We are a touring science-show company that builds its own demonstration equipment. Our presenters need a pair of small three-legged walking robots, one large and one small, driven by radio. They show school audiences that walking needs no computer, so the moving parts should be open to view. The large one should look like a hand-made creature, the small one like its toy companion.

Each presenter already has seven-channel 2.4 GHz model-helicopter transmitters, one for each robot, and will go on using them. The robots shuffle over tables and smooth hall floors, indoors, at 10 to 30 °C. They live in vans, where the air goes from damp to dry. Both heads look about, and the large one also nods. Both have lit eyes.

A presenter must be able to change a failed drive between shows with hand tools. Worn or broken bought parts should come from ordinary model shops. We build 20 pairs a year in our own small workshop, and can send work out.

| Need | Target or limit |
|---|---|
| Mass of the pair, ready to run | 700 g at most |
| Greatest height, without aerials | large 250 mm, small 130 mm |
| Rise of the level body, crouch to stand | large 40 mm, small 20 mm, at least |
| Stability | no stick position grounds the body or tips it over |
| Head turn, both | 40° or more to each side |
| Head nod, large | 50° or more in all |
| Radio | seven channels at most for each robot |
| Supply | 6 V nominal at most |
| Walking time on one charge | 30 minutes |
| Parts and outside work | €400 a pair |

The designer's answer:

**Seven channels, three legs**

The radio settles the layout first. Two motors on each leg take six channels, and turn and nod make eight. One motor per leg makes five on the large robot and four on the small one; the lights only draw their supply from a spare socket. A helicopter transmitter already mixes three servos for a swashplate: one stick raises all three together, the other tilts them. If each servo works one leg, the same sticks lift and rock the body, and rocking makes it shuffle. Nothing on board has to compute a gait.

A leg fixed straight to its servo would turn as far as the servo does, and the foot would end up on its side. I use a four-bar linkage instead: a crank on the servo, a leg hinged at the crank's end, and a guide rod from the leg's top back to the body.

On the large robot the crank is 43 mm, the leg stands 36 mm above the knee, and the rod is 43 mm between ball centres. From -45° to +22° of crank, the leg's lean changes only from about 4° to 9°. The linkage can't pull itself straight: crank plus body link is 43 + 33.9 = 76.9 mm, against 36 + 43 = 79 mm for leg and rod.

The rise is about 43 × (sin 45° + sin 22°) = 46.5 mm, and nearer 48 mm with the leg's lean. A 35 mm crank would give about 38 mm and miss the 40. The small robot's 22 mm crank runs from -60° to +10° and rises about 23 mm.

**What the hips must hold**

I allow 440 g for the large robot and 185 g for the small one. When the large one rocks, two feet share 4.3 N, so a hip needs 2.15 N × 43 mm = 0.09 N m. A standard hobby servo stalls at 0.36 N m, and I count a third of that, 0.12, as its working torque. Near full height a foot also drags: 2.15 N × 31 mm + 1.95 N of friction × 40 mm = 0.14 N m. That exceeds 0.12, so a stronger servo or a slicker sole is needed. One leg taking everything for a moment needs 0.29 N m. On the small robot two feet ask 0.9 N × 22 mm = 0.02 N m of a micro servo that stalls at 0.08.

A foot that catches loads the rod most. With 3.9 N of friction at a fully lowered foot, and the weight on it, the rod sees about 14 N, since its lever at the knee is then only 24 mm. The 1.8 mm stainless wire would buckle at some 500 N.

Each leg hangs outside its servo on the output's own bearing. An outer bearing would need another frame in front of the moving parts. The wear this overhang brings stays open until an endurance run; if play grows, the servo needs ball bearings.

**A body made of servos**

The large robot's servos stand upright between two decks, as its columns. Leg and lug are 24 mm apart, so a full-weight foot puts 4.3 × 24 = 103 N mm on the servo's mounting. Screws 48 mm apart, top and bottom, take that with about 2 N, and a foot that catches sideways, 92 mm below, adds some 11 N to the lower pair. A single deck would have to hold it over some 2 mm of edge, from the screw's line to where the rounding starts, with about 50 N.

Decks, rod blocks, cranks, legs and head bracket are 6 mm mahogany, twelve pieces routed from one thickness of board. Aluminium plate would be about five times as dense. The wood gives the hand-made look and takes small screws in its edge. It also swells, so no joint runs in it. A stainless sleeve is clamped to the crank, and a brass bush, longer than the leg is thick, runs on it. The wooden faces stay 0.8 mm apart.

The upper ball stands on a 13 mm aluminium post, 5 mm thick, whose spigot sits in the servo's lug. The rod's 14 N at 15.5 mm bends that spigot, 4.1 mm thick round an M2 thread, to about 34 MPa. The shoulder's notch and the screw's preload come on top, and are still to be worked out.

The pack hangs under the lower deck in two nylon shells, with a cable tie round shells and deck. Its pads lie 49.4 mm below the hips. In the level crouch the hips are 56.1 mm up, which leaves 6.7 mm. A leg 8 mm shorter would ground it.

For the small robot a separate frame only adds mass and cost. Its body is a bought holder for four AA cells, with four micro servos taped on. Its cranks are the servos' stock arms. The legs are 2.5 mm acetal, laser-cut and then drilled, and run on brass sleeves.

**Two heads**

The large neck servo stands in a window of the upper deck. A printed cradle on its horn holds the nod servo by the lugs, and a wooden bracket carries the head from that servo's horn. I allow 50 g for the head, balanced within 30 mm of the nod axis, so nodding needs 0.015 N m of a servo that stalls at 0.08. The small helmet sits straight on its servo's horn and holds the receiver. Its bowl, dome, visor and neck guard are sintered nylon, as are the large head's shell and core. At 20 a year no mould pays for itself.

**Power and wires**

Five nickel cells give the large robot 6 V, and four give the small one 4.8 V. With every servo stalled the large one draws 3 × 0.8 + 0.7 + 0.6 = 3.7 A. A servo plug bears 3 A, so two plugs feed its receiver with 1.85 A each. The small one draws 4 × 0.6 = 2.4 A through one plug. Each supply has a fuse and a switch. The leads cross the necks in loops of slack, and the small robot's supply pair is gripped on both sides of its neck.

**Building and mending**

Each large leg servo gets its bushes, rod block and ball post on the bench. It is then screwed to the lower deck, and the upper deck goes on as a unit. Cranks, legs and rods follow, then the head. To change a leg servo, two lug screws and two block screws come out from the outside, once its crank and rod are off and its lead is unplugged. Two screws release the large head. A small servo is peeled off and taped on again. Servos, ball links, cells and plugs are model-shop goods.

**Check against the brief**

- Mass: met by estimate, 625 g against 700.
- Height: met. The large robot stands about 215 mm with its head tipped right up, and stays under 220 when it rocks, against 250. The small one stands about 110 mm, against 130.
- Rise: met, about 48 and 23 mm for 40 and 20.
- Stability: to be tested. The level crouch leaves 6.7 mm under the large body and nearly 12 mm under the small one's servo lugs. Rocked positions depend on limits set in the transmitter: a collective range, and a 44° or 35° ring round the tilt stick. Without them a robot can ground or fall on its face, so they must be set before the first run.
- Head turn: met, 45° each way on both for 40°. Nod: met, 60° in all for 50°.
- Radio: met, five and four channels of seven.
- Supply: met, 6 and 4.8 V, with 6 allowed.
- Walking time: to be tested. The large pack gives 0.7 Ah ÷ 1 A = 42 minutes at my estimate of its current. The small robot's time depends on the cells fitted: they must hold 2.4 A × 0.5 h = 1.2 Ah to cover even stalled servos.
- Cost: not costed, and to be priced against €400 before release. Stock servo arms, the bought holder as a body, one board thickness and parts without moulds all serve it.
- Drive change: hand tools do it, but the time it takes isn't shown and must be measured.
- Open to view: met, cranks, legs and rods all lie outside the servos.

Some weak spots stay. The servos have no brakes, so the large robot sinks onto its pads when switched off. The rear servo's screws into both decks bite along the grain, where wood holds least; their grip must be tested after damp and dry spells. The small robot's tape may creep: I estimate up to about 27 kPa at the pads' edges in the level crouch, still to be tested. If it does creep, a strap must hold the servos. The small robot is put away with its holder resting on a block, and a pad that has moved is renewed.

design.py (build123d, millimetres) builds the pieces and their assembly, and ends with product, the parts list, where each made piece names the folder of its shop programs. Its other words: bodies: what moves as one, the first standing still; joins: how the copies of a body hold; joints: a tree, each at 0 in the pose drawn; loops: pins that close a linkage; cables: drawn only; order: each copy with the way it comes from, and how far; show: about six seconds of the product at work; beside: lies by the product; yearly: how many are made in a year; spec: the ratings, loads, sizes and flows of such a product; drives: what moves each axis; balances: it walks, flies, swims or balances. Part 1 of 3:

FILE: design.py
"""A pair of three-legged radio-controlled walkers: a large wooden one, and a small one built on its battery holder.

One servo moves each leg through a four-bar linkage. The transmitter mixes the three like a helicopter's swashplate.
"""
import functools
import math

from build123d import *


# ---------------------------------------------------------------- pose
# Crank rise above the body's level (left, right, rear); where each neck or hip line stands, and its heading
LARGE_RISE, LARGE_STAND, LARGE_HEADING = (-13, 38, 36), (60, 40), -23
SMALL_RISE, SMALL_STAND, SMALL_HEADING = (-42, -36, -21), (-79, -38), 28
LARGE_TURN, LARGE_NOD, SMALL_TURN = -32, 25, 9
LARGE_SWING, SMALL_SWING, TURN_SWING, NOD_SWING = (-50, 40), (-75, 15), (-45, 45), (-34, 26)
# Travel set in the transmitter's swash mix: the collective from stand to crouch, and the ring that bounds the cyclic stick.
# A hip reaches the ends of its swing only as the body rocks: the belly stays off the floor, and neither walker throws itself over
LARGE_TRAVEL, SMALL_TRAVEL = ((-45, 22), 44), ((-60, 10), 35)

# ---------------------------------------------------------------- bought units
# Standard servo: 48 x 10 lug holes, 24-tooth spline of 5.8. Heights count from the bottom cover.
STD_LENGTH, STD_WIDTH, STD_AXIS = 40, 20, 10.5
STD_LUG, STD_LUG_TOP, STD_TOP, STD_STEP, STD_BOSS, STD_TIP = 25.5, 28, 31, 33.5, 34.5, 38.3
STD_MIDDLE = STD_LENGTH / 2 - STD_AXIS
STD_LUG_PITCH, STD_LUG_ACROSS, STD_LUG_HOLE, STD_SPLINE = 48, 10, 4.2, (5.8, 24)
STD_LUG_LOW, STD_LUG_HIGH = STD_MIDDLE - STD_LUG_PITCH / 2, STD_MIDDLE + STD_LUG_PITCH / 2
CASE_SCREWS = [(STD_MIDDLE + x, y) for x in (-17.75, 17.75) for y in (-7.5, 7.5)]
COVER_DIMPLES, DIMPLE_D = [STD_MIDDLE + x for x in (-12, -6, 6, 12)], 2.5
CASE_SCREW_SEAT = 1.2
DISC_D, DISC_HUB, DISC_BACK, DISC_FACE = 24, 34.8, 37, 39.5
DISC_SCREW_R, DISC_SCREWS = 8, (-60, 0, 60)  # toward the knee, clear of the crank's end grain
# Micro servo: 29 between lug holes, 20-tooth spline of 4.8
MICRO_LENGTH, MICRO_WIDTH, MICRO_AXIS = 23, 12, 5.8
MICRO_TOWER, MICRO_TIP, LUG_THICK = 24, 27.2, 2
MICRO_LUG, MICRO_TOP, NECK_LUG, NECK_TOP = 19, 22, 15.5, 19.5  # the small legs' type, and the heads' type with its taller tower
MICRO_LUG_TOP = MICRO_LUG + LUG_THICK
MICRO_MIDDLE = MICRO_LENGTH / 2 - MICRO_AXIS
MICRO_LUG_PITCH, MICRO_LUG_HOLE, MICRO_SPLINE = 29, 2.1, (4.8, 20)
MICRO_LUG_LOW, MICRO_LUG_HIGH = MICRO_MIDDLE - MICRO_LUG_PITCH / 2, MICRO_MIDDLE + MICRO_LUG_PITCH / 2
HORN_D, HORN_HUB, HORN_SEAT, HORN_BACK, HORN_FACE, HORN_SCREW_R = 18, 24.4, 28, 27.5, 29, 6.5
SPLINE_DEPTH, SPLINE_PLAY = 0.25, 0.04
# Ball link: 4.8 ball for an M2 screw
BALL_D, BALL_TOP, BALL_BASE, ROD_END_LENGTH, ROD_SEAT = 4.8, 1.6, 2.5, 9, 4
# Receiver with eight end sockets for 3-pin servo plugs at 2.54: channels 1 to 7, and one for the battery
RECEIVER, SOCKETS, PLUG, PLUG_PITCH, PLUG_DEPTH, PIN = (24, 22, 10), 8, (12, 2.5, 7.6), 2.54, 6, 0.64
AILERON, ELEVATOR, THROTTLE, RUDDER, KNOB, PITCH, SPARE, BATTERY = range(1, SOCKETS + 1)
CONNECTOR, CONNECTOR_PITCH = (24, 8.5, 5), 3.7
# Holder for 2 x 2 AA cells (IEC R6)
HOLDER, HOLDER_END, CELL_PITCH, CELL_D, CELL_LENGTH, BUTTON = (31, 58, 29), 2, (14.7, 14.7), 14.3, 50.3, 0.7
RIVET_RING = 11
# Hump pack of five 2/3 AA cells, three over two
PACK_CELL, PACK_LENGTH = 14.6, 29
PACK_CELLS = [(k * PACK_CELL, 0) for k in (-1, 0, 1)] + [(k * PACK_CELL / 2, -PACK_CELL * math.sin(math.radians(60))) for k in (-1, 1)]
# Panel slide switch with ears 19 apart, subminiature toggle SMTS-102 and axial fuse
SLIDE, SLIDE_KNOB, SLIDE_THROW, SLIDE_PINS, SLIDE_PITCH = (12.7, 6.4, 6.6), (3, 5), 4, 4, 4.7
SLIDE_EARS, SLIDE_PLATE = 19, 0.5
TOGGLE, TOGGLE_BUSH, TOGGLE_BUSH_LENGTH, TOGGLE_LEVER, TOGGLE_THROW, TOGGLE_PINS = (8.1, 5.1, 7), 5, 5.6, 8.6, 12, 3
FUSE_D, FUSE_LENGTH = 2.8, 7.1

# ---------------------------------------------------------------- both walkers
TAPE, WALL = 1, 1.2
THICK_TAPE = 2  # the narrow pads hold the large receiver clear of the strap, and the boards clear of their solder joints
PILOT, FINE_PILOT, CLEAR, FINE_CLEAR = 1.4, 1.2, 2.2, 1.9  # for screws of 2 and 1.7
PRINT_PLAY, PRINT_PILOT, PRINT_CLEAR, GLUE_GAP = 0.2, 1.6, 2.3, 0.15  # in sintered nylon
TAPE_PAD, NARROW_PAD, PAD_CORNER, HORN_ACCESS = (20, 16), (14, 10), 1, 4  # the wide pad fills the flat of the holder's wall
M2_WASHER, M4_WASHER, FINE_NUT, FINE_NUT_FLATS = 0.3, 0.8, 1.3, 3.2
GROMMET_D, GROMMET_SEAT, GROMMET_BORE, GROMMET_LENGTH = 3.6, 3.4, 2.7, 3
BOARD, BOARD_THICK, BOARD_CORNER, BOARD_DRILL = (22, 13), 1.6, 1, 1  # light board
BOARD_PADS = {"plus": (-8.5, 0), "minus": (-8.5, -2.54), "signal": (-8.5, 2.54),
              "anode 1": (8.5, 1.5), "cathode 1": (8.5, 4.04), "anode 2": (8.5, -1.5), "cathode 2": (8.5, -4.04)}

# ---------------------------------------------------------------- large walker
# Its frame: z along the neck axis, z = 0 at the lower ends of the leg servos, -y forward.
WOOD, WOOD_EDGE = 6, 1
SPLAY, FRONT_SERVO = 45, (21.5, -35)
REAR_HIP = 44
CRANK, UPRIGHT, ROD = 43, 36, 43
ROD_WIRE, ROD_LENGTH, ROD_THREAD = 1.8, ROD - 2 * ROD_SEAT, 6
ANCHOR = (-STD_LUG_ACROSS / 2, STD_LUG_HIGH)
CRANK_W = DISC_FACE + WOOD / 2
KNEE_PLAY, SLEEVE_D, SLEEVE_FLANGE = 0.15, 5.45, 0.5  # the bolt clamps the sleeve, and the leg runs on it
BUSH_D, BUSH_FLANGE, BUSH_BORE, BUSH_PROUD = 7, 0.5, 5.5, 0.3  # it is longer than the wood, whose swelling can't bind the knee
KNEE_HOLE, BUSH_HOLE, CRANK_ACCESS = 4.1, 7.1, 6.5
SLEEVE_SEAT = DISC_FACE + WOOD + SLEEVE_FLANGE
LEG_FACE = SLEEVE_SEAT + BUSH_PROUD
LEG_W, SLEEVE_LENGTH = LEG_FACE + WOOD / 2, BUSH_PROUD + WOOD + BUSH_FLANGE + KNEE_PLAY
ROD_W = LEG_FACE - M2_WASHER - BALL_BASE
POST_D, POST_BORE, POST_LENGTH = 5, 2.1, ROD_W - BALL_BASE - STD_LUG_TOP
POST_THREAD, POST_CORE, POST_TAPPED, POST_SINK = 2, 1.6, (7, 5.5), 4.6  # M2 in the spigot's end and in the ball's
LUG_FIT, LUG_REACH, LUG_FLANGE = STD_LUG_HOLE - 0.1, STD_LUG_TOP - STD_LUG - 0.3, 0.5  # bushes and posts stop short, so that the screws clamp the lugs
LUG_SCREWS = [(ANCHOR[0], STD_LUG_LOW), (-ANCHOR[0], STD_LUG_LOW), (-ANCHOR[0], STD_LUG_HIGH)]
FOOT, FOOT_LEAN, CAP_LENGTH, CAP_SOLE, CAP_TIP_D, CAP_EDGE = (3, -73.5), 15, 9.5, 1.5, 7, 2
# Outlines are corners (x, y, radius)
LEG_OUTLINE = [(-1.5, 45.5, 4), (21.5, 25, 48), (19, -28, 170), (5.45, -72.6, 1.5), (1.35, -71.5, 1.5), (5, -56, 60), (5, -24, 45), (-6.5, -6, 9), (-5.5, 30, 40)]
CRANK_OUTLINE = [(-12, -12, 11.8), (22, -11.5, 60), (50.5, -6.5, 7), (50.5, 7.8, 7), (24, 7.5, 40), (5, 13.3, 16), (-12, 11.5, 11.4)]
BLOCK_OUTLINE = [(-21, 30, 1.5), (11, 30, 1.5), (11, 43.5, 3), (-21, 43.5, 7)]
BLOCK_W, BLOCK_SCREWS = STD_LUG - WOOD / 2, [(u, STD_LUG_HIGH) for u in (-11.5, -17.5)]
LOWER_Z, UPPER_Z = STD_AXIS + STD_LUG_LOW, STD_AXIS + STD_LUG_HIGH  # middle of each deck
LOWER_FRONT, LOWER_SIDE, UPPER_FRONT = -29.5, 33.5, -30.5
LOWER_BACK, UPPER_BACK, REAR_ARM = 30, 20, 19.5  # the grain crosses the rear arms, so they are wide
NECK_WINDOW, LOWER_PILOT_DEPTH, UPPER_PILOT_DEPTH = (MICRO_WIDTH + 1, MICRO_LENGTH + 0.8, 1.6), 10.5, 11.5
# The neck servo drops in left of its place, where a notch passes its lead, and slides home. The notch is depth, and offset from the lug's screw
NECK_BAY, NECK_NOTCH = 4, (1.5, 2.7)
BELLY_AT, BELLY_ROUND, BELLY_WAIST_R, BELLY_LEAD = (0, 15.5), 3, 14, (-5, -4, 3)  # the lead's notch is y, z and width
BELLY_PLAY, BELLY_EAR, EAR, EAR_WIDTH = 0.35, (26.5, 8), 1.6, 7
BELLY_TOP = PACK_CELL / 2 + BELLY_PLAY + WALL
BELLY_Z = LOWER_Z - WOOD / 2 - BELLY_TOP
BELLY_SCREWS = [(x * BELLY_EAR[0], BELLY_AT[1] + y * BELLY_EAR[1]) for y in (-1, 1) for x in (-1, 1)]
BELLY_PAD, BELLY_PAD_AT, BELLY_PAD_WRAP = (10, 1.5), 8, 50  # switched off, the walker sinks onto these, which stand proud of the strap
STRAP, STRAP_LOCK, STRAP_TAIL, LEAD_TIE = (3.5, 1), (4.5, 5.5, 3.5), 14, (4.2, 2.5, 0.8)
SWITCH_Y, SWITCH_WINDOW = -16, (SLIDE[1] + 1.1, SLIDE[0] + 1.1, 1.6)  # its knob hangs under the lower deck; a push to the rear stops the walker
RECEIVER_AT, CONNECTOR_AT = (-8, 15.5), (26, 26, 22)  # the connector hangs on its leads in the open bay behind the neck
RECEIVER_Z = LOWER_Z + WOOD / 2 + THICK_TAPE
BUNDLE = (-2.8, -29, 6.5)  # where the slack of the leads is tied
NECK_Z = UPPER_Z + WOOD / 2 - NECK_LUG
CRADLE_FLOOR, CRADLE_WEB, CRADLE_SINK, CRADLE_HALF, CRADLE_POST, CRADLE_PILOT = 3, 1.4, 3.6, 9.5, (5.4, 6.5), (8, 0.8)
NOD_Z, BRACKET_X = NECK_Z + HORN_FACE + CRADLE_FLOOR + MICRO_WIDTH / 2, -13
NOD_LUG_X = BRACKET_X + HORN_FACE - NECK_LUG - LUG_THICK  # where the nod servo's lugs lie on the cradle's posts
# Its head: origin where neck and nod axes cross; points are (y, z), but the eyelet's is (x, y)
BRACKET_HUB = 9.5
BRACKET_EAR, BRACKET_SCREWS, COUNTERSINK = 4, [(-16, 15), (-6, 15)], 4.2
BAR_AT, BAR_D, BAR_WAIST, BAR_GROOVE = (-24, 9), 9, 7, (17.5, 2, 0.4)  # the groove is place, width and depth
BAR_SPIGOT, BAR_SPIGOT_LENGTH, BAR_BORE, BAR_PORT = 5.2, 3, 3.5, GROMMET_SEAT
EYE_PITCH, EYE_D, EYE_LENGTH, EYE_BACK_R = 90, 16.5, 12, 7
EYE_BAR_DEPTH, EYE_FLAT = 6.5, 7.4
EYE_LED_DEPTH, LED_SEAT_D, LED_LEGS_D, EYE_WIRE_WAY = 6.8, 4.1, 3.4, 2.6
LENS_D, LENS_THICK, LENS_SUNK = 12.5, 1, 0.3
CORE_BOTTOM, CORE_FLOOR, CORE_RIM, CORE_BOARD, CORE_POCKET, CORE_CORNER = 11, 18, 22, -14, -9, 1.5
SADDLE, WIRE_SLOT, BRACKET_PILOT = 5, (4, 2.5), 7
EYELET, EYELET_D, EYELET_HIGH = (15.5, -7), 4, 2
CROWN_RECESS_D = 6
CROWN_POST, CROWN_SOCKET, CROWN_BOSS_D, CROWN_WEB = 4.8, 2.5, 9, 1.5
# The shell lies in a frame of its own, pitched up. Rows: height, front, tail, half width.
SHELL_PITCH, SHELL_POST, SHELL_SEAT = 21, -10, 34.5
SHELL_ROWS = [(-6, -39.5, 33, 21.5), (2, -40, 33, 21.5), (10, -40.7, 33, 21.5), (17, -41.2, 33.2, 21.5), (23, -41.3, 33.5, 21.3), (28, -41, 33.5, 20.8), (32.5, -40.3, 33.5, 19.8)]
ROOF_ROWS = [SHELL_ROWS[-1], (35, -35, 33, 17.3), (37, -29, 31, 13.8), (38.5, -22, 27.3, 9.6), (39.4, -16, 23, 6)]
SHELL_PLAN = [(0.02, 0.35), (0.085, 0.68), (0.21, 0.94), (0.39, 1), (0.6, 0.94), (0.79, 0.69), (0.91, 0.43), (0.975, 0.2)]  # share of the length, of the width
SHELL_HEM = [(-45, 10.5, 0), (-32, 11.5, 2), (-27, 21.5, 7), (-14, 21.5, 7), (-8, 6.5, 7), (24, 9.5, 50), (50, 27, 0)]

# ---------------------------------------------------------------- small walker
# Its frame: origin between the front hips, on the cranks' front faces, -y forward.
# The holder is its whole body: the four servos are taped to it, and its cranks are their stock arms.
HOLDER_FRONT, HOLDER_Z = 0.5, 5
SMALL_HIP = HOLDER[0] / 2 + TAPE + MICRO_WIDTH / 2
SMALL_REAR, SERVO_PAD_W = (18.5, HOLDER_FRONT + HOLDER[1] + TAPE + MICRO_WIDTH / 2), 11
PAD_WAYS = [(0, 0, 1), (0, 0, 1), (0, 1, 0)]  # along the holder's sides, and upright on its rear end
SMALL_CRANK, SMALL_UPRIGHT, SMALL_SHIN, SMALL_ROD = 22, 25.5, 27.5, 20.5
ARM, ARM_HUB_D, ARM_ROOT, ARM_TIP, ARM_OVER = 2, 7, 7.4, 5, 3.7
SLOT, SLOT_FROM, SLOT_TO, TRIM_HOLE, TRIM_FIRST, TRIM_PITCH = 1.8, 4.5, 13.5, 1, 15.8, 2.5
SHANK, SHANK_WAIST, SHANK_END, SHANK_OVER = 2.5, 6.2, 4.6, 2.7
PIVOT_D, PIVOT_HOLE, PIVOT_BORE, PIVOT_FLANGE, PIVOT_PLAY = 2.9, 3, 1.7, 0.3, 0.3
SHANK_FACE = HORN_FACE - ARM - PIVOT_FLANGE
PIVOT_END = SHANK_FACE - SHANK - PIVOT_PLAY
SMALL_ROD_W, LINK_STUD = SHANK_FACE + BALL_BASE, 12
SMALL_POST_D, SMALL_POST_LENGTH = 3.5, SHANK_FACE - MICRO_LUG_TOP  # its screw comes from behind, where a nut has no room for a spanner
SMALL_NECK, HEAD_SERVO_BOTTOM = (0, HOLDER_FRONT - TAPE - MICRO_WIDTH / 2, -0.5), 2.5
FUSE_AT = (-0.5, HOLDER_FRONT - FUSE_D / 2, 0.4)  # under the head servo
CLIP_AT, CLIP_BASE, CLIP_LENGTH, CLIP_BORE = (-12, HOLDER_FRONT, 5), (7, 0.8), 5, 1.8  # keeps the neck's bending off the supply's solder joints
# Its helmet: origin on the neck horn's face. Bowl rows: height, middle behind the neck axis, radius.
DOME_R, DOME_AT, CROWN_HOLE = 24, (0, 5.5, 11.5), 5
BOWL_ROWS = [(-8.3, 1.5, 17.5), (-4, 2.8, 19.3), (1, 4.2, 21.8), (6, 5.2, 23.4), (DOME_AT[2], DOME_AT[1], DOME_R)]
BOWL_FLOOR, BOWL_SHELF, BOWL_ARCH = 1.5, 4, 11
BOWL_BLOCKS, SMALL_RECEIVER_AT = [(-12, -4.4), (4.4, 8.7)], (-5, 4)
DOME_LIP, DOME_BOSS_D, DOME_BOSS = 1.2, 4.4, 4
SMALL_EYE_PITCH, SMALL_EYE_Z, SMALL_EYE_SEAT, SMALL_EYE_D = 11.5, -3.6, -10, 5
# Holes in the helmet: turned from straight ahead, and above the dome's middle
VISOR_SCREW, AERIAL_HOLE, VENT = (84, -2), (59, -0.5), (76, 9)
AERIAL_NOTCH_D, AERIAL_HOLE_D, VENT_D = 1.8, 1.4, 1.6
VISOR_TOP, VISOR_DROP, VISOR_TUCK, VISOR_END, VISOR_PLAY = 12, 14, 0.8, 10, 0.05
VISOR_HEM = [(-30, 8, 0), (9, 1, 0), (4, -6, 6), (-8, -12.5, 20), (-30, -12.5, 0)]
COLLAR_R, COLLAR_ROOT, COLLAR_TIP, COLLAR_START = 35, -4, 15, 14
COLLAR_DIP, COLLAR_FOOT, COLLAR_HUB = 22, 2.5, 15
LEAD_SLOT, EYE_WIRE_HOLE, SUPPLY_HOLE = (15.2, 2, 5.5, 18), (-12.5, -9.2), (-14.5, 3)  # the slot is x, y, width, length
SUPPLY_GRIP, GRIP_SLOT, GRIP_LENGTH = 11, 1.6, 3  # the supply pair is pressed into a slot, this far back
VISOR_SEAT = DOME_R + WALL
SMALL_SWITCH, SWITCH_PANEL, SWITCH_BOSS_D, SWITCH_ROOM = (0, 26, 6.3), 3.5, 8.4, 12
SWITCH_CHEEK = 4


# ================================================================ sketch helpers
def outline(corners):
    """A face through corners (x, y, radius), each rounded by its radius."""
    with BuildSketch() as sketch:
        Polygon(*[corner[:2] for corner in corners], align=None)
        for x, y, radius in corners:
            if radius:
                fillet(sketch.vertices().sort_by_distance((x, y, 0))[0], radius)
    face = sketch.face()
    return face if face.normal_at().Z > 0 else -face


def polar(radius, angle):
    return radius * math.cos(math.radians(angle)), radius * math.sin(math.radians(angle))


def spline_points(d, teeth):
    """Tips and roots of a servo spline."""
    return [polar(d / 2 - SPLINE_DEPTH * (k % 2), 180 * k / teeth) for k in range(2 * teeth)]


def bore(d, start, end):
    """A plain cylinder between two points."""
    way = Vector(end) - Vector(start)
    return Solid.make_cylinder(d / 2, way.length, Plane(start, z_dir=way))


def turned(profile):
    """A solid of revolution about z, through points (radius, z)."""
    with BuildPart() as part:
        with BuildSketch(Plane.XZ):
            Polygon(*profile, align=None)
        revolve(axis=Axis.Z)
    return part.part


def slab(x0, x1, y0, y1, z0, z1):
    return Solid.make_box(x1 - x0, y1 - y0, z1 - z0, Plane((x0, y0, z0)))


def drill(holes):
    """Through holes (x, y, diameter) in the piece that is being built."""
    for x, y, d in holes:
        with Locations((x, y)):
            Hole(d / 2)


def plank(face, holes):
    """A piece of the hardwood board about its middle plane, with all edges rounded over."""
    with BuildPart() as part:
        extrude(face, WOOD / 2, both=True)
        fillet(part.faces().filter_by(Plane.XY).edges(), WOOD_EDGE)
        drill(holes)
    return part.part


# ================================================================ linkage
class Limb:
    """One four-bar leg. u runs outward from the hip axis, v up, and w along the servo's shaft from its bottom cover."""

    def __init__(self, origin, heading, hand, rise, crank, upright, rod, anchor):
        out = Vector(1, 0, 0).rotate(Axis.Z, heading)
        self.own = self.frame = Plane(origin, x_dir=out, z_dir=out.cross(Vector(0, 0, 1))).location
        self.hand, self.rise, self.anchor = hand, rise, Vector(anchor)
        self.knee = Vector(crank, 0).rotate(Axis.Z, rise)
        span = self.anchor - self.knee
        opening = math.acos((upright**2 + span.length**2 - rod**2) / (2 * upright * span.length))
        self.lean = math.degrees(math.atan2(span.Y, span.X) - opening) - 90
        self.top = self.on_leg(0, upright)
        self.slope = math.degrees(math.atan2(self.top.Y - self.anchor.Y, self.top.X - self.anchor.X))

    def on_leg(self, x, y):
        return self.knee + Vector(x, y).rotate(Axis.Z, self.lean)

    def on_crank(self, x, y):
        return Vector(x, y).rotate(Axis.Z, self.rise)

    def flat(self, at, w, turn=0):
        """The place of a flat piece that is alike on both faces."""
        at = Vector(at)
        return self.frame * Pos(at.X, at.Y, self.hand * w) * Rot(0, 0, turn)

    def axial(self, at, w, way=1, turn=0):
        """The place of a piece whose z points along w (way 1) or against it."""
        return self.flat(at, w, turn) * Rot(0 if self.hand * way > 0 else 180, 0, 0)

    def point(self, at, w):
        return self.flat(at, w).position

    def local(self, u, v, w):
        """A point in the walker's own frame."""
        return (self.own * Pos(u, v, self.hand * w)).position

    @property
    def axis(self):
        """Turning about it raises the crank."""
        return self.frame.z_axis.direction


def stand(limbs, soles, edge, at, heading):
    """Sets a walker on its three feet. soles: for each foot, points that lie edge inside its surface."""
    up = Vector(0, 0, 1)
    for _ in range(4):
        a, b, c = (min(points, key=up.dot) for points in soles)
        up = (b - a).cross(c - a).normalized()
    floor = Plane(up * (up.dot(a) - edge), x_dir=Vector(0, 1, 0).cross(up), z_dir=up)
    body = Pos(*at) * Rot(0, 0, heading) * floor.location.inverse()
    for limb in limbs:
        limb.frame = body * limb.own
    return body


def cap_place(limb):
    return limb.flat(limb.on_leg(*FOOT), LEG_W, limb.lean - FOOT_LEAN) * Rot(-90, 0, 0)


LARGE_LIMBS = [Limb(origin, heading, hand, rise, CRANK, UPRIGHT, ROD, ANCHOR) for (origin, heading, hand), rise in zip([
    ((-FRONT_SERVO[0], FRONT_SERVO[1], STD_AXIS), 180 + SPLAY, 1),
    ((*FRONT_SERVO, STD_AXIS), -SPLAY, -1),
    ((-LEG_W, REAR_HIP, STD_AXIS), 90, 1)], LARGE_RISE)]
SMALL_LIMBS = [Limb(origin, heading, hand, rise, SMALL_CRANK, SMALL_UPRIGHT, SMALL_ROD, (0, MICRO_LUG_HIGH)) for (origin, heading, hand), rise in zip([
    ((-SMALL_HIP, HORN_FACE, 0), 180, -1),
    ((SMALL_HIP, HORN_FACE, 0), 0, 1),
    ((*SMALL_REAR, 0), 90, -1)], SMALL_RISE)]
LARGE = stand(LARGE_LIMBS, [[(cap_place(limb) * Rot(0, 0, turn) * Pos(CAP_TIP_D / 2 - CAP_EDGE, 0, CAP_EDGE)).position for turn in range(0, 360, 15)]
                            for limb in LARGE_LIMBS], CAP_EDGE, LARGE_STAND, LARGE_HEADING)
SMALL = stand(SMALL_LIMBS, [[limb.point(limb.on_leg(0, SHANK_END / 2 - SMALL_SHIN), SHANK_FACE - SHANK / 2)] for limb in SMALL_LIMBS],
              SHANK_END / 2 + 0.1, SMALL_STAND, SMALL_HEADING)
NECK_SERVO = LARGE * Pos(0, 0, NECK_Z) * Rot(0, 0, -90)
NECK = LARGE * Pos(0, 0, NOD_Z) * Rot(0, 0, LARGE_TURN)
NOD_SERVO = NECK * Plane((BRACKET_X + HORN_FACE, 0, 0), x_dir=(0, 1, 0), z_dir=(-1, 0, 0)).location
HEAD = NECK * Rot(LARGE_NOD, 0, 0)
SHELL = Rot(-SHELL_PITCH, 0, 0)
HEAD_SERVO = SMALL * Pos(*SMALL_NECK)
HELMET = HEAD_SERVO * Pos(0, 0, HORN_FACE) * Rot(0, 0, SMALL_TURN)


# ================================================================ large walker: woodwork
def plan(limb, u, w, radius):
    """A deck's corner, given along a leg servo."""
    point = limb.local(u, 0, w)
    return (point.X, point.Y, radius)


def front_corner(limb, u, y, radius):
    """Where a deck's front edge meets the short edge that runs beside the servo."""
    return plan(limb, u, (y - FRONT_SERVO[1] + u * math.sin(math.radians(SPLAY))) / math.cos(math.radians(SPLAY)), radius)


def mirrored(corners):
    return [(-x, y, radius) for x, y, radius in reversed(corners)]


@functools.cache
def lower_deck_face():
    _, right, rear = LARGE_LIMBS
    side = [front_corner(right, STD_WIDTH / 2, LOWER_FRONT, 3), plan(right, STD_WIDTH / 2, STD_LUG, 1.5), plan(right, -13, STD_LUG, 3)]
    side += [(LOWER_SIDE, side[-1][1] + 5, 3)]
    arm = [plan(rear, LOWER_BACK - REAR_HIP, STD_LUG, 3), plan(rear, STD_WIDTH / 2, STD_LUG, 1.5), plan(rear, STD_WIDTH / 2, STD_LUG - REAR_ARM, 3),
           plan(rear, LOWER_BACK - REAR_HIP - 1, STD_LUG - REAR_ARM, 6)]
    return outline([*side, (LOWER_SIDE, LOWER_BACK, 3), *arm, (-LOWER_SIDE, LOWER_BACK - 8, 4), *mirrored(side)])


@functools.cache
def upper_deck_face():
    _, right, rear = LARGE_LIMBS
    edge = STD_LUG - WOOD
    side = [front_corner(right, 6, UPPER_FRONT, 2), plan(right, 6, edge, 1.5), plan(right, -21, edge, 3)]
    arm = [plan(rear, UPPER_BACK - REAR_HIP, edge, 3), plan(rear, 8, edge, 1.5), plan(rear, 8, edge - REAR_ARM, 3), plan(rear, UPPER_BACK - REAR_HIP + 1, edge - REAR_ARM, 10)]  # clear of the driver at the left block
    return outline([*side, (side[-1][0], UPPER_BACK, 10), *arm, (-side[-1][0], -1, 5), *mirrored(side)])


def edge_pilots(us, w):
    """Pilot holes in a deck's edge for each servo: mouth and direction."""
    flatten = lambda point: Vector(point.X, point.Y, 0)
    return [(flatten(limb.local(u, 0, w)), limb.local(u, 0, w - 1) - limb.local(u, 0, w)) for limb in LARGE_LIMBS for u in us]


LOWER_HOLES = [*[(x, y, PILOT) for x, y in BELLY_SCREWS], *[(0, SWITCH_Y + way * SLIDE_EARS / 2, FINE_PILOT) for way in (-1, 1)]]
UPPER_HOLES = [(0, -along, FINE_PILOT) for along in (MICRO_LUG_LOW, MICRO_LUG_HIGH)]
LOWER_PILOTS = edge_pilots((-STD_LUG_ACROSS / 2, STD_LUG_ACROSS / 2), STD_LUG)
UPPER_PILOTS = edge_pilots([u for u, _ in BLOCK_SCREWS], STD_LUG - WOOD)
LEG_HOLES = [(0, 0, BUSH_HOLE), (0, UPRIGHT, CLEAR)]
CRANK_HOLES = [(0, 0, CRANK_ACCESS), (CRANK, 0, KNEE_HOLE), *[(*polar(DISC_SCREW_R, turn), FINE_PILOT) for turn in DISC_SCREWS]]
BLOCK_HOLES = [(-ANCHOR[0], ANCHOR[1], PILOT), *[(*hole, CLEAR) for hole in (ANCHOR, *BLOCK_SCREWS)]]
BRACKET_HOLES = [(0, 0, HORN_ACCESS), (0, HORN_SCREW_R, FINE_PILOT), (0, -HORN_SCREW_R, FINE_PILOT), *[(-y, z, CLEAR) for y, z in BRACKET_SCREWS]]


def neck_window_face():
    (width, length, r), (depth, offset) = NECK_WINDOW, NECK_NOTCH
    left, right, front, back = -width / 2 - NECK_BAY, width / 2, -MICRO_MIDDLE - length / 2, -MICRO_MIDDLE + length / 2
    return outline([(left, front, r), (right, front, r), (right, back, r), (depth - offset, back, r), (-offset, back + depth, r), (left, back + depth, r)])


def switch_window_face():
    return Pos(0, SWITCH_Y) * RectangleRounded(*SWITCH_WINDOW, mode=Mode.PRIVATE).face()


def make_lower_deck():
    window = switch_window_face()
    with BuildPart() as part:
        add(plank(lower_deck_face(), LOWER_HOLES))
        extrude(window, WOOD, both=True, mode=Mode.SUBTRACT)
        with Locations(*[Plane(mouth, z_dir=-inward) for mouth, inward in LOWER_PILOTS]):
            Hole(PILOT / 2, LOWER_PILOT_DEPTH)
    return part.part


def make_upper_deck():
    window = neck_window_face()
    with BuildPart() as part:
        add(plank(upper_deck_face(), UPPER_HOLES))
        extrude(window, WOOD, both=True, mode=Mode.SUBTRACT)
        with Locations(*[Plane(mouth, z_dir=-inward) for mouth, inward in UPPER_PILOTS]):
            Hole(PILOT / 2, UPPER_PILOT_DEPTH)
    return part.part


def make_rod_block():
    """Countersunk for the post's screw on both faces, so that it serves either hand."""
    with BuildPart() as part:
        add(plank(outline(BLOCK_OUTLINE), BLOCK_HOLES))
        with Locations(*[Plane((*ANCHOR, way * WOOD / 2), z_dir=(0, 0, way)) for way in (-1, 1)]):
            CounterSinkHole(CLEAR / 2, POST_SINK / 2, WOOD / 2, counter_sink_angle=90)
    return part.part


def make_crank():
    return plank(outline(CRANK_OUTLINE), CRANK_HOLES)


def make_leg():
    return plank(outline(LEG_OUTLINE), LEG_HOLES)


def bracket_face():
    """x is forward."""
    (front, top), (back, _) = BRACKET_SCREWS
    return outline([(-BRACKET_HUB, -BRACKET_HUB, 9.3), (5.3, -BRACKET_HUB, 9.3), (6.5 - front, top + BRACKET_EAR, 3.8), (-back - 5.5, top + BRACKET_EAR, 4), (-BRACKET_HUB, 4, 9.3)])


def make_head_bracket():
    with BuildPart() as part:
        add(plank(bracket_face(), BRACKET_HOLES))
        with Locations(*[(-y, z, WOOD / 2) for y, z in BRACKET_SCREWS]):
            CounterSinkHole(CLEAR / 2, COUNTERSINK / 2, counter_sink_angle=90)
    return part.part


# ================================================================ turned pieces: profiles are (radius, z)
def flanged(bore_d, d, length, flange_d, flange, lead=0.3):
    """A flange below z = 0, and a barrel with a lead-in above it."""
    return [(bore_d / 2, -flange), (flange_d / 2, -flange), (flange_d / 2, 0), (d / 2, 0), (d / 2, length - lead), (d / 2 - lead, length), (bore_d / 2, length)]


def spacer(d, length, edge=0.2):
    return [(POST_BORE / 2, 0), (d / 2 - edge, 0), (d / 2, edge), (d / 2, length - edge), (d / 2 - edge, length), (POST_BORE / 2, length)]


KNEE_SLEEVE = flanged(KNEE_HOLE, SLEEVE_D, SLEEVE_LENGTH, 10, SLEEVE_FLANGE, 0.2)
KNEE_BUSH = flanged(BUSH_BORE, BUSH_D, WOOD + BUSH_PROUD, 9, BUSH_FLANGE)
PIVOT_SLEEVE = flanged(PIVOT_BORE, PIVOT_D, SHANK + PIVOT_PLAY, 5, PIVOT_FLANGE, 0.1)
LUG_BUSH = flanged(CLEAR, LUG_FIT, LUG_REACH, 5.8, LUG_FLANGE)
BALL_POST = flanged(POST_CORE, LUG_FIT, LUG_REACH, POST_D, POST_LENGTH)  # its spigot carries the rod's pull into the lug
POST_THREADS = [((0, 0, LUG_REACH), (0, 0, LUG_REACH - POST_TAPPED[0])), ((0, 0, -POST_LENGTH), (0, 0, POST_TAPPED[1] - POST_LENGTH))]
LINK_POST = spacer(SMALL_POST_D, SMALL_POST_LENGTH)
BAR_SHOULDER, BAR_END = EYE_PITCH / 2 - EYE_FLAT, EYE_PITCH / 2 - EYE_FLAT + BAR_SPIGOT_LENGTH
BAR_RING = [(BAR_D / 2 - BAR_GROOVE[2] * (k == 0), BAR_GROOVE[0] + k * BAR_GROOVE[1] / 2) for k in (-1, 0, 1)]
BAR_HALF = [(BAR_WAIST / 2, -BRACKET_X + 0.1), (BAR_D / 2, -BRACKET_X + 1.6), *BAR_RING, (BAR_D / 2, BAR_SHOULDER - 0.4), (BAR_D / 2 - 0.4, BAR_SHOULDER),
            (BAR_SPIGOT / 2, BAR_SHOULDER), (BAR_SPIGOT / 2, BAR_END - 0.2), (BAR_SPIGOT / 2 - 0.2, BAR_END), (BAR_BORE / 2, BAR_END)]


def make_knee_sleeve():
    return turned(KNEE_SLEEVE)


def make_knee_bush():
    return turned(KNEE_BUSH)


def make_pivot_sleeve():
    return turned(PIVOT_SLEEVE)


def make_lug_bush():
    return turned(LUG_BUSH)


def make_ball_post():
    with BuildPart() as part:
        add(turned(BALL_POST))
        add([bore(POST_THREAD, *span) for span in POST_THREADS], mode=Mode.SUBTRACT)
    return part.part


def make_link_post():
    return turned(LINK_POST)


def make_eye_bar():
    with BuildPart() as part:
        add(turned([(r, -z) for r, z in reversed(BAR_HALF)] + BAR_HALF))
        add(bore(BAR_PORT, (0, 0, 0), (0, BAR_D, 0)), mode=Mode.SUBTRACT)  # port for the eyes' wires
    return part.part


def make_guide_rod():
    """Wire along z, with M2 rolled on both ends."""
    wire = ROD_WIRE / 2
    return turned([(0, 0), (1, 0), (1, ROD_THREAD), (wire, ROD_THREAD), (wire, ROD_LENGTH - ROD_THREAD), (1, ROD_LENGTH - ROD_THREAD), (1, ROD_LENGTH), (0, ROD_LENGTH)])


# ================================================================ large walker: head and belly
def shell_body(wall=0):
    """The head's skin, or with wall the room inside it, in the shell's own frame. Sides and roof meet in a crease."""
    sections, steps = [], list(range(len(SHELL_PLAN) + 2))
    for z, front, tail, half in SHELL_ROWS + ROOF_ROWS:
        z, front, tail, half = z - wall, front + wall, tail - wall, half - wall
        sides = []
        for side in (-1, 1):
            points = [(0, front, z), *[(side * half * wide, front + (tail - front) * along, z) for along, wide in SHELL_PLAN], (0, tail, z)]
            ends = [Vector(side * half * share, 0, 0) for share in (SHELL_PLAN[0][1], -SHELL_PLAN[-1][1])]
            sides.append(Edge.make_spline([Vector(point) for point in points], ends, parameters=steps, scale=False))
        sections.append(Wire(sides))
    return Solid.make_loft(sections[:len(SHELL_ROWS)]) + Solid.make_loft(sections[len(SHELL_ROWS):])


def crown_plane(height):
    """Square to the crown screw, at a height in the shell's frame."""
    return Plane(SHELL * Pos(0, SHELL_POST, height))


def make_nod_cradle():
    """Bolts to the neck's horn, and takes the nod servo by its lugs; the origin is the head's."""
    (width, length), top = CRADLE_POST, -MICRO_WIDTH / 2
    foot, front, back = top - CRADLE_FLOOR, MICRO_LUG_LOW - width / 2, MICRO_LUG_HIGH + width / 2
    floor = outline([(-CRADLE_HALF, front, 1), (CRADLE_HALF, front, 6), (CRADLE_HALF, back - 10, 6), (NOD_LUG_X + LUG_THICK, back, 3), (-CRADLE_HALF, back, 1)])
    with BuildPart() as part:
        extrude(Plane.XY.offset(foot) * floor, CRADLE_FLOOR)
        # Two posts, with the servo's case between them
        with BuildSketch(Plane.YZ.offset(NOD_LUG_X)):
            with Locations((MICRO_LUG_LOW, 0), (MICRO_LUG_HIGH, 0)):
                Rectangle(width, -top, align=(Align.CENTER, Align.MAX))
                Circle(width / 2)
                Circle(PILOT / 2, mode=Mode.SUBTRACT)
        extrude(amount=-length)
        # Two lips centre it on the horn's rim
        with BuildSketch(Plane.XY.offset(foot)):
            Circle(HORN_D / 2 + GLUE_GAP + WALL)
            Circle(HORN_D / 2 + GLUE_GAP, mode=Mode.SUBTRACT)
            Rectangle(CRADLE_PILOT[0], 2 * HORN_D, mode=Mode.INTERSECT)
        extrude(amount=-CRADLE_PILOT[1])
        # Two bolts, sunk under the servo and with thread lock at their nuts, and the way to the horn's own screw
        with Locations(Plane.XY.offset(top)), GridLocations(2 * HORN_SCREW_R, 0, 2, 1):
            CounterBoreHole(FINE_CLEAR / 2, CRADLE_SINK / 2, CRADLE_FLOOR - CRADLE_WEB, CRADLE_FLOOR)
        drill([(0, 0, HORN_ACCESS)])
    return part.part


def make_head_shell():
    crown, hem = ROOF_ROWS[-1][0], outline([*SHELL_HEM, (SHELL_HEM[-1][0], -40, 0), (SHELL_HEM[0][0], -40, 0)])
    with BuildPart() as part:
        add(SHELL * shell_body())
        add(SHELL * shell_body(WALL), mode=Mode.SUBTRACT)
        # Arches over the eye bar, and skirts that rise to the tail
        extrude(Plane.YZ * hem, EYE_PITCH / 2, both=True, mode=Mode.SUBTRACT)
        # Sunk crown screw, over a square socket for the core's post
        boss = SHELL_SEAT - CROWN_WEB - CROWN_SOCKET
        with BuildSketch(crown_plane(boss)):
            Circle(CROWN_BOSS_D / 2)
        extrude(amount=crown - WALL / 2 - boss)
        with BuildSketch(crown_plane(boss)):
            Rectangle(CROWN_POST + 2 * PRINT_PLAY, CROWN_POST + 2 * PRINT_PLAY)
        extrude(amount=CROWN_SOCKET, mode=Mode.SUBTRACT)
        with Locations(crown_plane(crown)):
            CounterBoreHole(PRINT_CLEAR / 2, CROWN_RECESS_D / 2, crown - SHELL_SEAT, crown - boss)
    return part.part


def make_head_core():
    """Carries eye bar, light board and shell"""
    half, (bar_y, bar_z), top = -BRACKET_X, BAR_AT, SHELL_SEAT - CROWN_WEB
    with BuildPart() as part:
        with BuildSketch(Plane.XY.offset(CORE_BOTTOM)):
            with Locations((0, bar_y / 2)):
                RectangleRounded(2 * half, -bar_y, CORE_CORNER)
        extrude(amount=CORE_RIM - CORE_BOTTOM)
        # Tray for the board, and a pocket under it that spares the bracket's screws and the post's root
        add(slab(-half + WALL, half - WALL, bar_y + WIRE_SLOT[1], -WALL, CORE_FLOOR, CORE_RIM), mode=Mode.SUBTRACT)
        add(slab(-half + BRACKET_PILOT + WALL, half - WALL, bar_y + SADDLE + WALL, CORE_POCKET, CORE_BOTTOM, CORE_FLOOR - WALL), mode=Mode.SUBTRACT)
        with Locations(*[Plane((-half, y, z), z_dir=(-1, 0, 0)) for y, z in BRACKET_SCREWS]):
            Hole(PRINT_PILOT / 2, BRACKET_PILOT)
        # Saddle for the eye bar, and the way up for its wires
        add(slab(-half, half, bar_y, bar_y + SADDLE, bar_z - SADDLE, CORE_BOTTOM + WALL))
        with Locations(Plane((0, bar_y, bar_z), z_dir=(1, 0, 0))):
            Hole(BAR_WAIST / 2 + GLUE_GAP)
        add(slab(-WIRE_SLOT[0] / 2, WIRE_SLOT[0] / 2, bar_y, bar_y + WIRE_SLOT[1], bar_z, CORE_RIM), mode=Mode.SUBTRACT)
        # Post for the shell
        with BuildSketch(crown_plane(top)):
            Rectangle(CROWN_POST, CROWN_POST)
        extrude(amount=CORE_BOTTOM + CROWN_SOCKET - top)
        with Locations(crown_plane(top)):
            Hole(PRINT_PILOT / 2, 5 * PRINT_PILOT)
        # Eyelet: a tie on the board's lead rests on it, and takes the pull
        with BuildSketch(Plane.XY.offset(CORE_BOTTOM)):
            with Locations(EYELET):
                Circle(EYELET_D / 2 + WALL)
                Circle(EYELET_D / 2, mode=Mode.SUBTRACT)
        extrude(amount=EYELET_HIGH)
    return part.part


def make_eye_cup():
    """Its mouth lies on z = 0 and looks along +z; the eye bar enters from +x."""
    r, seat, mouth, floor, rim = EYE_D / 2, LENS_SUNK + LENS_THICK, LENS_D / 2 + GLUE_GAP, 1 - EYE_LENGTH, 0.4
    waist, socket_floor = EYE_BACK_R - EYE_LENGTH, EYE_FLAT - BAR_SPIGOT_LENGTH - 2 * PRINT_PLAY
    with BuildPart() as part:
        with BuildSketch(Plane.XZ):
            with BuildLine():
                Polyline((0, floor), (LED_LEGS_D / 2, floor), (LED_LEGS_D / 2, -EYE_LED_DEPTH), (LED_SEAT_D / 2, -EYE_LED_DEPTH), (LED_SEAT_D / 2, waist),
                         (LENS_D / 2 - 1, -seat), (mouth, -seat), (mouth, 0), (r - rim, 0), (r, -rim), (r, waist))
                RadiusArc((r, waist), (r - EYE_BACK_R, -EYE_LENGTH), EYE_BACK_R)
                Polyline((r - EYE_BACK_R, -EYE_LENGTH), (0, -EYE_LENGTH), (0, floor))
            make_face()
        revolve(axis=Axis.Z)
        # Socket for the bar's spigot, and the wires' way on to the LED's legs
        flat = Plane((EYE_FLAT, 0, -EYE_BAR_DEPTH), z_dir=(1, 0, 0))
        with BuildSketch(flat):
            Circle(BAR_D / 2 - 0.5)
        extrude(amount=socket_floor - 0.5 - EYE_FLAT)
        with BuildSketch(flat):
            Circle(BAR_D / 2 + GLUE_GAP)
        extrude(amount=r, mode=Mode.SUBTRACT)
        with Locations(flat):
            Hole(BAR_SPIGOT / 2 + GLUE_GAP, EYE_FLAT - socket_floor)
        add(bore(EYE_WIRE_WAY, (0, 0, -EYE_LED_DEPTH - 1.5), (EYE_FLAT - BAR_SPIGOT_LENGTH, 0, -EYE_BAR_DEPTH - 0.7)), mode=Mode.SUBTRACT)
    return part.part


def make_lens():
    with BuildPart() as part:
        Cylinder(LENS_D / 2, LENS_THICK, align=(Align.CENTER, Align.CENTER, Align.MIN))
    return part.part


def hump_face(grow):
    """The outline round the five cells, with the hollows between them filled."""
    r = PACK_CELL / 2 + grow
    with BuildSketch() as sketch:
        with Locations(*PACK_CELLS):
            Circle(r + 0.01)
        Polygon(PACK_CELLS[0], PACK_CELLS[3], PACK_CELLS[4], PACK_CELLS[2], align=None)
        cusps = [v for v in sketch.vertices() if sum(abs(math.dist((v.X, v.Y), cell) - r) < 0.05 for cell in PACK_CELLS) > 1]
        fillet(cusps, BELLY_WAIST_R - grow)
    return sketch.face()


def make_belly_shell():
    """One of two like halves. Its rim lies on y = 0, and its closed end toward -y."""
    depth = PACK_LENGTH / 2 + BELLY_PLAY
    skin, room = hump_face(BELLY_PLAY + WALL), hump_face(BELLY_PLAY)
    with BuildPart() as part:
        extrude(Plane.XZ * skin, depth + WALL, dir=(0, -1, 0))
        fillet(part.faces().sort_by(Axis.Y)[0].edges(), BELLY_ROUND)
        with BuildSketch(Plane.XY.offset(BELLY_TOP)):
            with Locations((0, -BELLY_EAR[1])):
                SlotCenterToCenter(2 * BELLY_EAR[0], EAR_WIDTH)
        extrude(amount=-EAR)
        with BuildPart(mode=Mode.SUBTRACT) as hollow:
            extrude(Plane.XZ * room, depth, dir=(0, -1, 0))
            fillet(hollow.faces().sort_by(Axis.Y)[0].edges(), BELLY_ROUND - WALL)
        drill([(side * BELLY_EAR[0], -BELLY_EAR[1], PRINT_CLEAR) for side in (-1, 1)])
        # Notch from the rim, so that the pack goes in with its plug on; the lead lies at its end, clear of the strap
        with BuildSketch(Plane.YZ.offset(PACK_CELL)):
            with Locations((0, BELLY_LEAD[1])):
                SlotCenterToCenter(-2 * BELLY_LEAD[0], BELLY_LEAD[2])
        extrude(amount=PACK_CELL, mode=Mode.SUBTRACT)
    return part.part


# ================================================================ small walker
def slot_face(start, end):
    return Pos((start + end) / 2, 0) * SlotOverall(abs(end - start), SLOT, mode=Mode.PRIVATE).face()


ARM_OUTLINE = [(-ARM_OVER, -ARM_ROOT / 2, 1), (SMALL_CRANK + ARM_OVER, -ARM_TIP / 2, 1.5), (SMALL_CRANK + ARM_OVER, ARM_TIP / 2, 1.5), (-ARM_OVER, ARM_ROOT / 2, 1)]
ARM_HOLES = [(0, 0, 1.7), (SMALL_CRANK, 0, PIVOT_BORE), *[(TRIM_FIRST + k * TRIM_PITCH, 0, TRIM_HOLE) for k in range(2)]]
SHANK_OUTLINE = [(-SMALL_SHIN, -SHANK_END / 2, 2.2), (0, -SHANK_WAIST / 2, 100), (SMALL_UPRIGHT + SHANK_OVER, -SHANK_END / 2, 2.2),
                 (SMALL_UPRIGHT + SHANK_OVER, SHANK_END / 2, 2.2), (0, SHANK_WAIST / 2, 100), (-SMALL_SHIN, SHANK_END / 2, 2.2)]
SHANK_HOLES = [(0, 0, PIVOT_HOLE), (SMALL_UPRIGHT, 0, 2.1),
               *[(way * (TRIM_FIRST + k * TRIM_PITCH), 0, TRIM_HOLE) for way, count in ((1, 3), (-1, 4)) for k in range(count)]]


def make_small_leg():
    """The knee is the origin, and +x points to the ball."""
    face, slots = outline(SHANK_OUTLINE), [slot_face(way * SLOT_FROM, way * SLOT_TO) for way in (1, -1)]
    with BuildPart() as part:
        extrude(face, SHANK)
        extrude(slots, SHANK, mode=Mode.SUBTRACT)
        drill(SHANK_HOLES)
    return part.part


def bowl_body(wall=0):
    """The helmet's lower half, or with wall the room inside it."""
    return Solid.make_loft([Wire.make_circle(r - wall, Plane((0, y, z), x_dir=(0, -1, 0), z_dir=(0, 0, 1))) for z, y, r in BOWL_ROWS])


def on_dome(side, hole, radius):
    """A place on the helmet's left (-1) or right (1), with z pointing outward."""
    return Pos(*DOME_AT) * Rot(0, 0, side * hole[0]) * Pos(0, -radius, hole[1]) * Rot(90, 0, 0)


def through_dome(d, hole, inner=DOME_R - 6, outer=DOME_R + 6):
    """Two like cylinders, one on each side."""
    return [bore(d, on_dome(side, hole, inner).position, on_dome(side, hole, outer).position) for side in (-1, 1)]

def make_helmet_bowl():
    across = 2 * DOME_R
    with BuildPart() as part:
        add(bowl_body())
        add(bowl_body(WALL), mode=Mode.SUBTRACT)
        # Floor on the horn, two blocks that take the horn's screws and carry the receiver, and the ways for the leads
        add(bowl_body(WALL / 2) & slab(-across, across, -across, across, 0, BOWL_FLOOR))
        with BuildSketch(Plane.XY.offset(BOWL_FLOOR)):
            for left, right in BOWL_BLOCKS:
                with Locations(((left + right) / 2, SMALL_RECEIVER_AT[1])):
                    Rectangle(right - left, TAPE_PAD[1])
        extrude(amount=BOWL_SHELF - BOWL_FLOOR)
        with BuildSketch():
            with Locations((0, 0), EYE_WIRE_HOLE):
                Circle(HORN_ACCESS / 2)
            with Locations(SUPPLY_HOLE):
                Circle(GROMMET_SEAT / 2)
            with GridLocations(2 * HORN_SCREW_R, 0, 2, 1):
                Circle(PILOT / 2)
            with Locations(LEAD_SLOT[:2]):
                SlotOverall(LEAD_SLOT[3], LEAD_SLOT[2], rotation=90)
        extrude(amount=BOWL_SHELF, mode=Mode.SUBTRACT)
        add(slab(-across, across, BOWL_ARCH, across, -across, COLLAR_ROOT - PRINT_PLAY), mode=Mode.SUBTRACT)
        # Two jaws grip the supply pair
        with BuildSketch(Plane.XY.offset(BOWL_FLOOR)):
            with Locations((SUPPLY_HOLE[0], SUPPLY_GRIP)), GridLocations(GRIP_SLOT + 2 * WALL, 0, 2, 1):
                Rectangle(2 * WALL, GRIP_LENGTH)
        extrude(amount=BOWL_SHELF - BOWL_FLOOR)
        # Eye sockets for 5 mm LEDs
        for x in (-SMALL_EYE_PITCH / 2, SMALL_EYE_PITCH / 2):
            seat, ahead = (x, SMALL_EYE_SEAT, SMALL_EYE_Z), (x, -DOME_R, SMALL_EYE_Z)
            add(bore(SMALL_EYE_D + 2 * (GLUE_GAP + WALL), seat, ahead) & bowl_body(WALL / 3))
            add(bore(SMALL_EYE_D + 2 * GLUE_GAP, seat, ahead), mode=Mode.SUBTRACT)
        # Boss for the switch, and two cheeks that keep its body upright
        panel, cheeks = Plane(SMALL_SWITCH, x_dir=(0, 0, 1), z_dir=(0, 1, 0)), TOGGLE[1] / 2 + PRINT_PLAY + WALL
        add(slab(-cheeks, cheeks, SMALL_SWITCH[1] - SWITCH_CHEEK, SMALL_SWITCH[1] + WALL, BOWL_FLOOR / 2, SMALL_SWITCH[2]) & bowl_body(WALL / 3))
        with BuildSketch(panel):
            RectangleRounded(TOGGLE[0] + 2, SWITCH_BOSS_D, 3)
        extrude(amount=SWITCH_PANEL)
        with BuildSketch(panel):
            Rectangle(TOGGLE[0] + 2 * PRINT_PLAY, TOGGLE[1] + 2 * PRINT_PLAY)
        extrude(amount=-TOGGLE[2], mode=Mode.SUBTRACT)
        with Locations(panel):
            Hole(TOGGLE_BUSH / 2 + PRINT_PLAY, SWITCH_PANEL)
        add(through_dome(FINE_CLEAR, VISOR_SCREW) + through_dome(AERIAL_NOTCH_D, AERIAL_HOLE), mode=Mode.SUBTRACT)
    return part.part


def make_helmet_dome():
    """Its lip goes into the bowl, and two bosses on the lip lie against the bowl's wall and take the visor's screws."""
    lip, lead, inner = DOME_R - WALL - PRINT_PLAY, 0.3, DOME_R - WALL
    root = (math.sqrt(inner**2 - (2.5 * WALL) ** 2), 2.5 * WALL)
    with BuildPart() as part:
        with BuildSketch(Plane(DOME_AT, x_dir=(1, 0, 0), z_dir=(0, -1, 0))):
            with BuildLine():
                RadiusArc((0, DOME_R), (DOME_R, 0), DOME_R)
                Polyline((DOME_R, 0), (lip, 0), (lip, lead - DOME_LIP), (lip - lead, -DOME_LIP), (lip - WALL, -DOME_LIP), (lip - WALL, WALL), root)
                RadiusArc(root, (0, inner), -inner)
                Line((0, inner), (0, DOME_R))
            make_face()
        revolve(axis=Axis(DOME_AT, (0, 0, 1)))
        add([boss & bowl_body(WALL + VISOR_PLAY) for boss in through_dome(DOME_BOSS_D, VISOR_SCREW, lip - DOME_BOSS)])
        add(through_dome(PILOT, VISOR_SCREW) + through_dome(AERIAL_NOTCH_D, AERIAL_HOLE) + through_dome(VENT_D, VENT), mode=Mode.SUBTRACT)
        # A gap in the lip for the switch's boss
        with BuildSketch(Plane.XY.offset(DOME_AT[2])):
            with Locations((0, DOME_AT[1] + lip)):
                Rectangle(SWITCH_BOSS_D + 2 * PRINT_PLAY, 4 * WALL)
        extrude(amount=-DOME_LIP, mode=Mode.SUBTRACT)
        drill([(*DOME_AT[:2], CROWN_HOLE)])
    return part.part


def make_visor():
    """A band that follows the dome above its middle, and hangs nearly plumb below it."""
    inner, hem = DOME_R + VISOR_PLAY, outline(VISOR_HEM)
    tops = [(math.sqrt(r**2 - VISOR_TOP**2), VISOR_TOP) for r in (inner, inner + WALL)]
    with BuildPart() as part:
        with BuildSketch(Plane(DOME_AT, x_dir=(1, 0, 0), z_dir=(0, -1, 0))):
            with BuildLine():
                for r, top in zip((inner, inner + WALL), tops):
                    RadiusArc(top, (r, 0), r)
                    TangentArc((r, 0), (r - VISOR_TUCK, -VISOR_DROP), tangent=(0, -1))
                Line(*tops)
                Line((inner - VISOR_TUCK, -VISOR_DROP), (inner + WALL - VISOR_TUCK, -VISOR_DROP))
            make_face()
        revolve(axis=Axis(DOME_AT, (0, 0, -1)), revolution_arc=180)
        extrude(part.faces().filter_by(Plane.XZ), VISOR_END, dir=(0, 1, 0))  # the ends run straight on, clear of the dome
        extrude(Pos(*DOME_AT) * (Plane.YZ * hem), 2 * DOME_R, both=True, mode=Mode.INTERSECT)
        add(through_dome(HORN_ACCESS, VISOR_SCREW, VISOR_SEAT) + through_dome(FINE_CLEAR, VISOR_SCREW) + through_dome(AERIAL_HOLE_D, AERIAL_HOLE), mode=Mode.SUBTRACT)
    return part.part


def make_collar():
    """A dish behind the helmet, with a pointed tip at each side. Its foot is glued to the bowl."""
    root, centre = COLLAR_HUB, Vector(0, DOME_AT[1], 0)
    with BuildPart() as part:
        with BuildSketch(Plane(centre, x_dir=Vector(1, 0, 0).rotate(Axis.Z, COLLAR_START), z_dir=Vector(0, -1, 0).rotate(Axis.Z, COLLAR_START))):
            with BuildLine():
                EllipticalCenterArc((root, COLLAR_TIP), COLLAR_R - root, COLLAR_TIP - COLLAR_ROOT, start_angle=270, arc_size=90)
                Line((COLLAR_R, COLLAR_TIP), (COLLAR_R - WALL, COLLAR_TIP))
                EllipticalCenterArc((root, COLLAR_TIP), COLLAR_R - root - WALL, COLLAR_TIP - COLLAR_ROOT - COLLAR_FOOT, start_angle=270, arc_size=90)
                Line((root, COLLAR_ROOT), (root, COLLAR_ROOT + COLLAR_FOOT))
            make_face()
        revolve(axis=Axis(centre, (0, 0, 1)), revolution_arc=180 - 2 * COLLAR_START)
        split(bisect_by=Plane((0, DOME_AT[1] + 8, COLLAR_TIP - 0.2), z_dir=Vector(0, 0, 1).rotate(Axis.X, -COLLAR_DIP)), keep=Keep.BOTTOM)
        add(bowl_body(-GLUE_GAP), mode=Mode.SUBTRACT)
        with Locations(Plane(Vector(SMALL_SWITCH) + Vector(0, 0, 1), z_dir=(0, 1, 0))):
            Hole(SWITCH_ROOM / 2)  # finger room at the switch
    return part.part


# ================================================================ tape and board
def pad(size, thick):
    with BuildPart() as part:
        with BuildSketch():
            RectangleRounded(*size, PAD_CORNER)
        extrude(amount=thick)
    return part.part


def make_tape_pad():
    return pad(TAPE_PAD, TAPE)


def make_narrow_pad():
    return pad(NARROW_PAD, THICK_TAPE)


def make_light_board():
    """Fuse and series resistors for a pair of eyes. Its wires are clipped to 1 mm under it."""
    with BuildPart() as part:
        with BuildSketch():
            RectangleRounded(*BOARD, BOARD_CORNER)
            with Locations(*BOARD_PADS.values()):
                Circle(BOARD_DRILL / 2, mode=Mode.SUBTRACT)
        extrude(amount=BOARD_THICK)
    return part.part


# ================================================================ bought pieces
def servo_box(length, width, middle, top, corner, seams, bottom=0):
    """A three-part servo case; the output's axis is z."""
    with BuildPart() as part:
        with BuildSketch(Plane.XY.offset(bottom)):
            with Locations((middle, 0)):
                RectangleRounded(length, width, corner)
        extrude(amount=top - bottom)
        chamfer(part.faces().sort_by(Axis.Z)[0].edges(), 0.3)
        for z in seams:
            with BuildSketch(Plane.XY.offset(z)):
                with Locations((middle, 0)):
                    Rectangle(length + 1, width + 1)
                    RectangleRounded(length - 0.5, width - 0.5, corner - 0.25, mode=Mode.SUBTRACT)
            extrude(amount=0.3, mode=Mode.SUBTRACT)
    return part.part


def output_room(d, top):
    """The case's bush, and the room for the output gear under it."""
    return [bore(d + 0.06, (0, 0, top - 8), (0, 0, top)), bore(d + 4.2, (0, 0, top - 8.05), (0, 0, top - 5.95))]


def servo_output(spline, top, tip, screw):
    with BuildPart() as part:
        add([bore(spline[0], (0, 0, top - 8), (0, 0, top + 0.2)), bore(spline[0] + 4, (0, 0, top - 8), (0, 0, top - 6))])
        with BuildSketch(Plane.XY.offset(top)):
            Polygon(*spline_points(*spline), align=None)
        extrude(amount=tip - top)
        add(bore(screw, (0, 0, tip - 7), (0, 0, tip)), mode=Mode.SUBTRACT)
    return part.part


def make_leg_servo():
    with BuildPart() as part:
        add(servo_box(STD_LENGTH, STD_WIDTH, STD_MIDDLE, STD_TOP, 1.5, (4, 23)))
        with BuildSketch(Plane.XY.offset(STD_LUG)):
            with Locations((STD_MIDDLE, 0)):
                RectangleRounded(STD_LUG_PITCH + 6.5, STD_WIDTH - 2, 2)
                with GridLocations(STD_LUG_PITCH, STD_LUG_ACROSS, 2, 2):
                    Circle(STD_LUG_HOLE / 2, mode=Mode.SUBTRACT)
        extrude(amount=STD_LUG_TOP - STD_LUG)
        with BuildSketch(Plane.XY.offset(STD_TOP)):
            with Locations((STD_MIDDLE - 2.5, 0)):
                RectangleRounded(STD_LENGTH - 6, STD_WIDTH - 1, 3)
        extrude(amount=STD_STEP - STD_TOP)
        add(bore(13, (0, 0, STD_TOP), (0, 0, STD_BOSS)))
        add(slab(-STD_AXIS - 1.5, -STD_AXIS + 1, -3, 3, 0.8, 3.8))  # grommet
        add(output_room(STD_SPLINE[0], STD_BOSS), mode=Mode.SUBTRACT)
        add([bore(DIMPLE_D, (x, 0, 0), (x, 0, 0.2)) for x in COVER_DIMPLES], mode=Mode.SUBTRACT)
        for x, y in CASE_SCREWS:
            add([bore(3.6, (x, y, 0), (x, y, CASE_SCREW_SEAT)), bore(1.6, (x, y, 0), (x, y, 28))], mode=Mode.SUBTRACT)
    return part.part
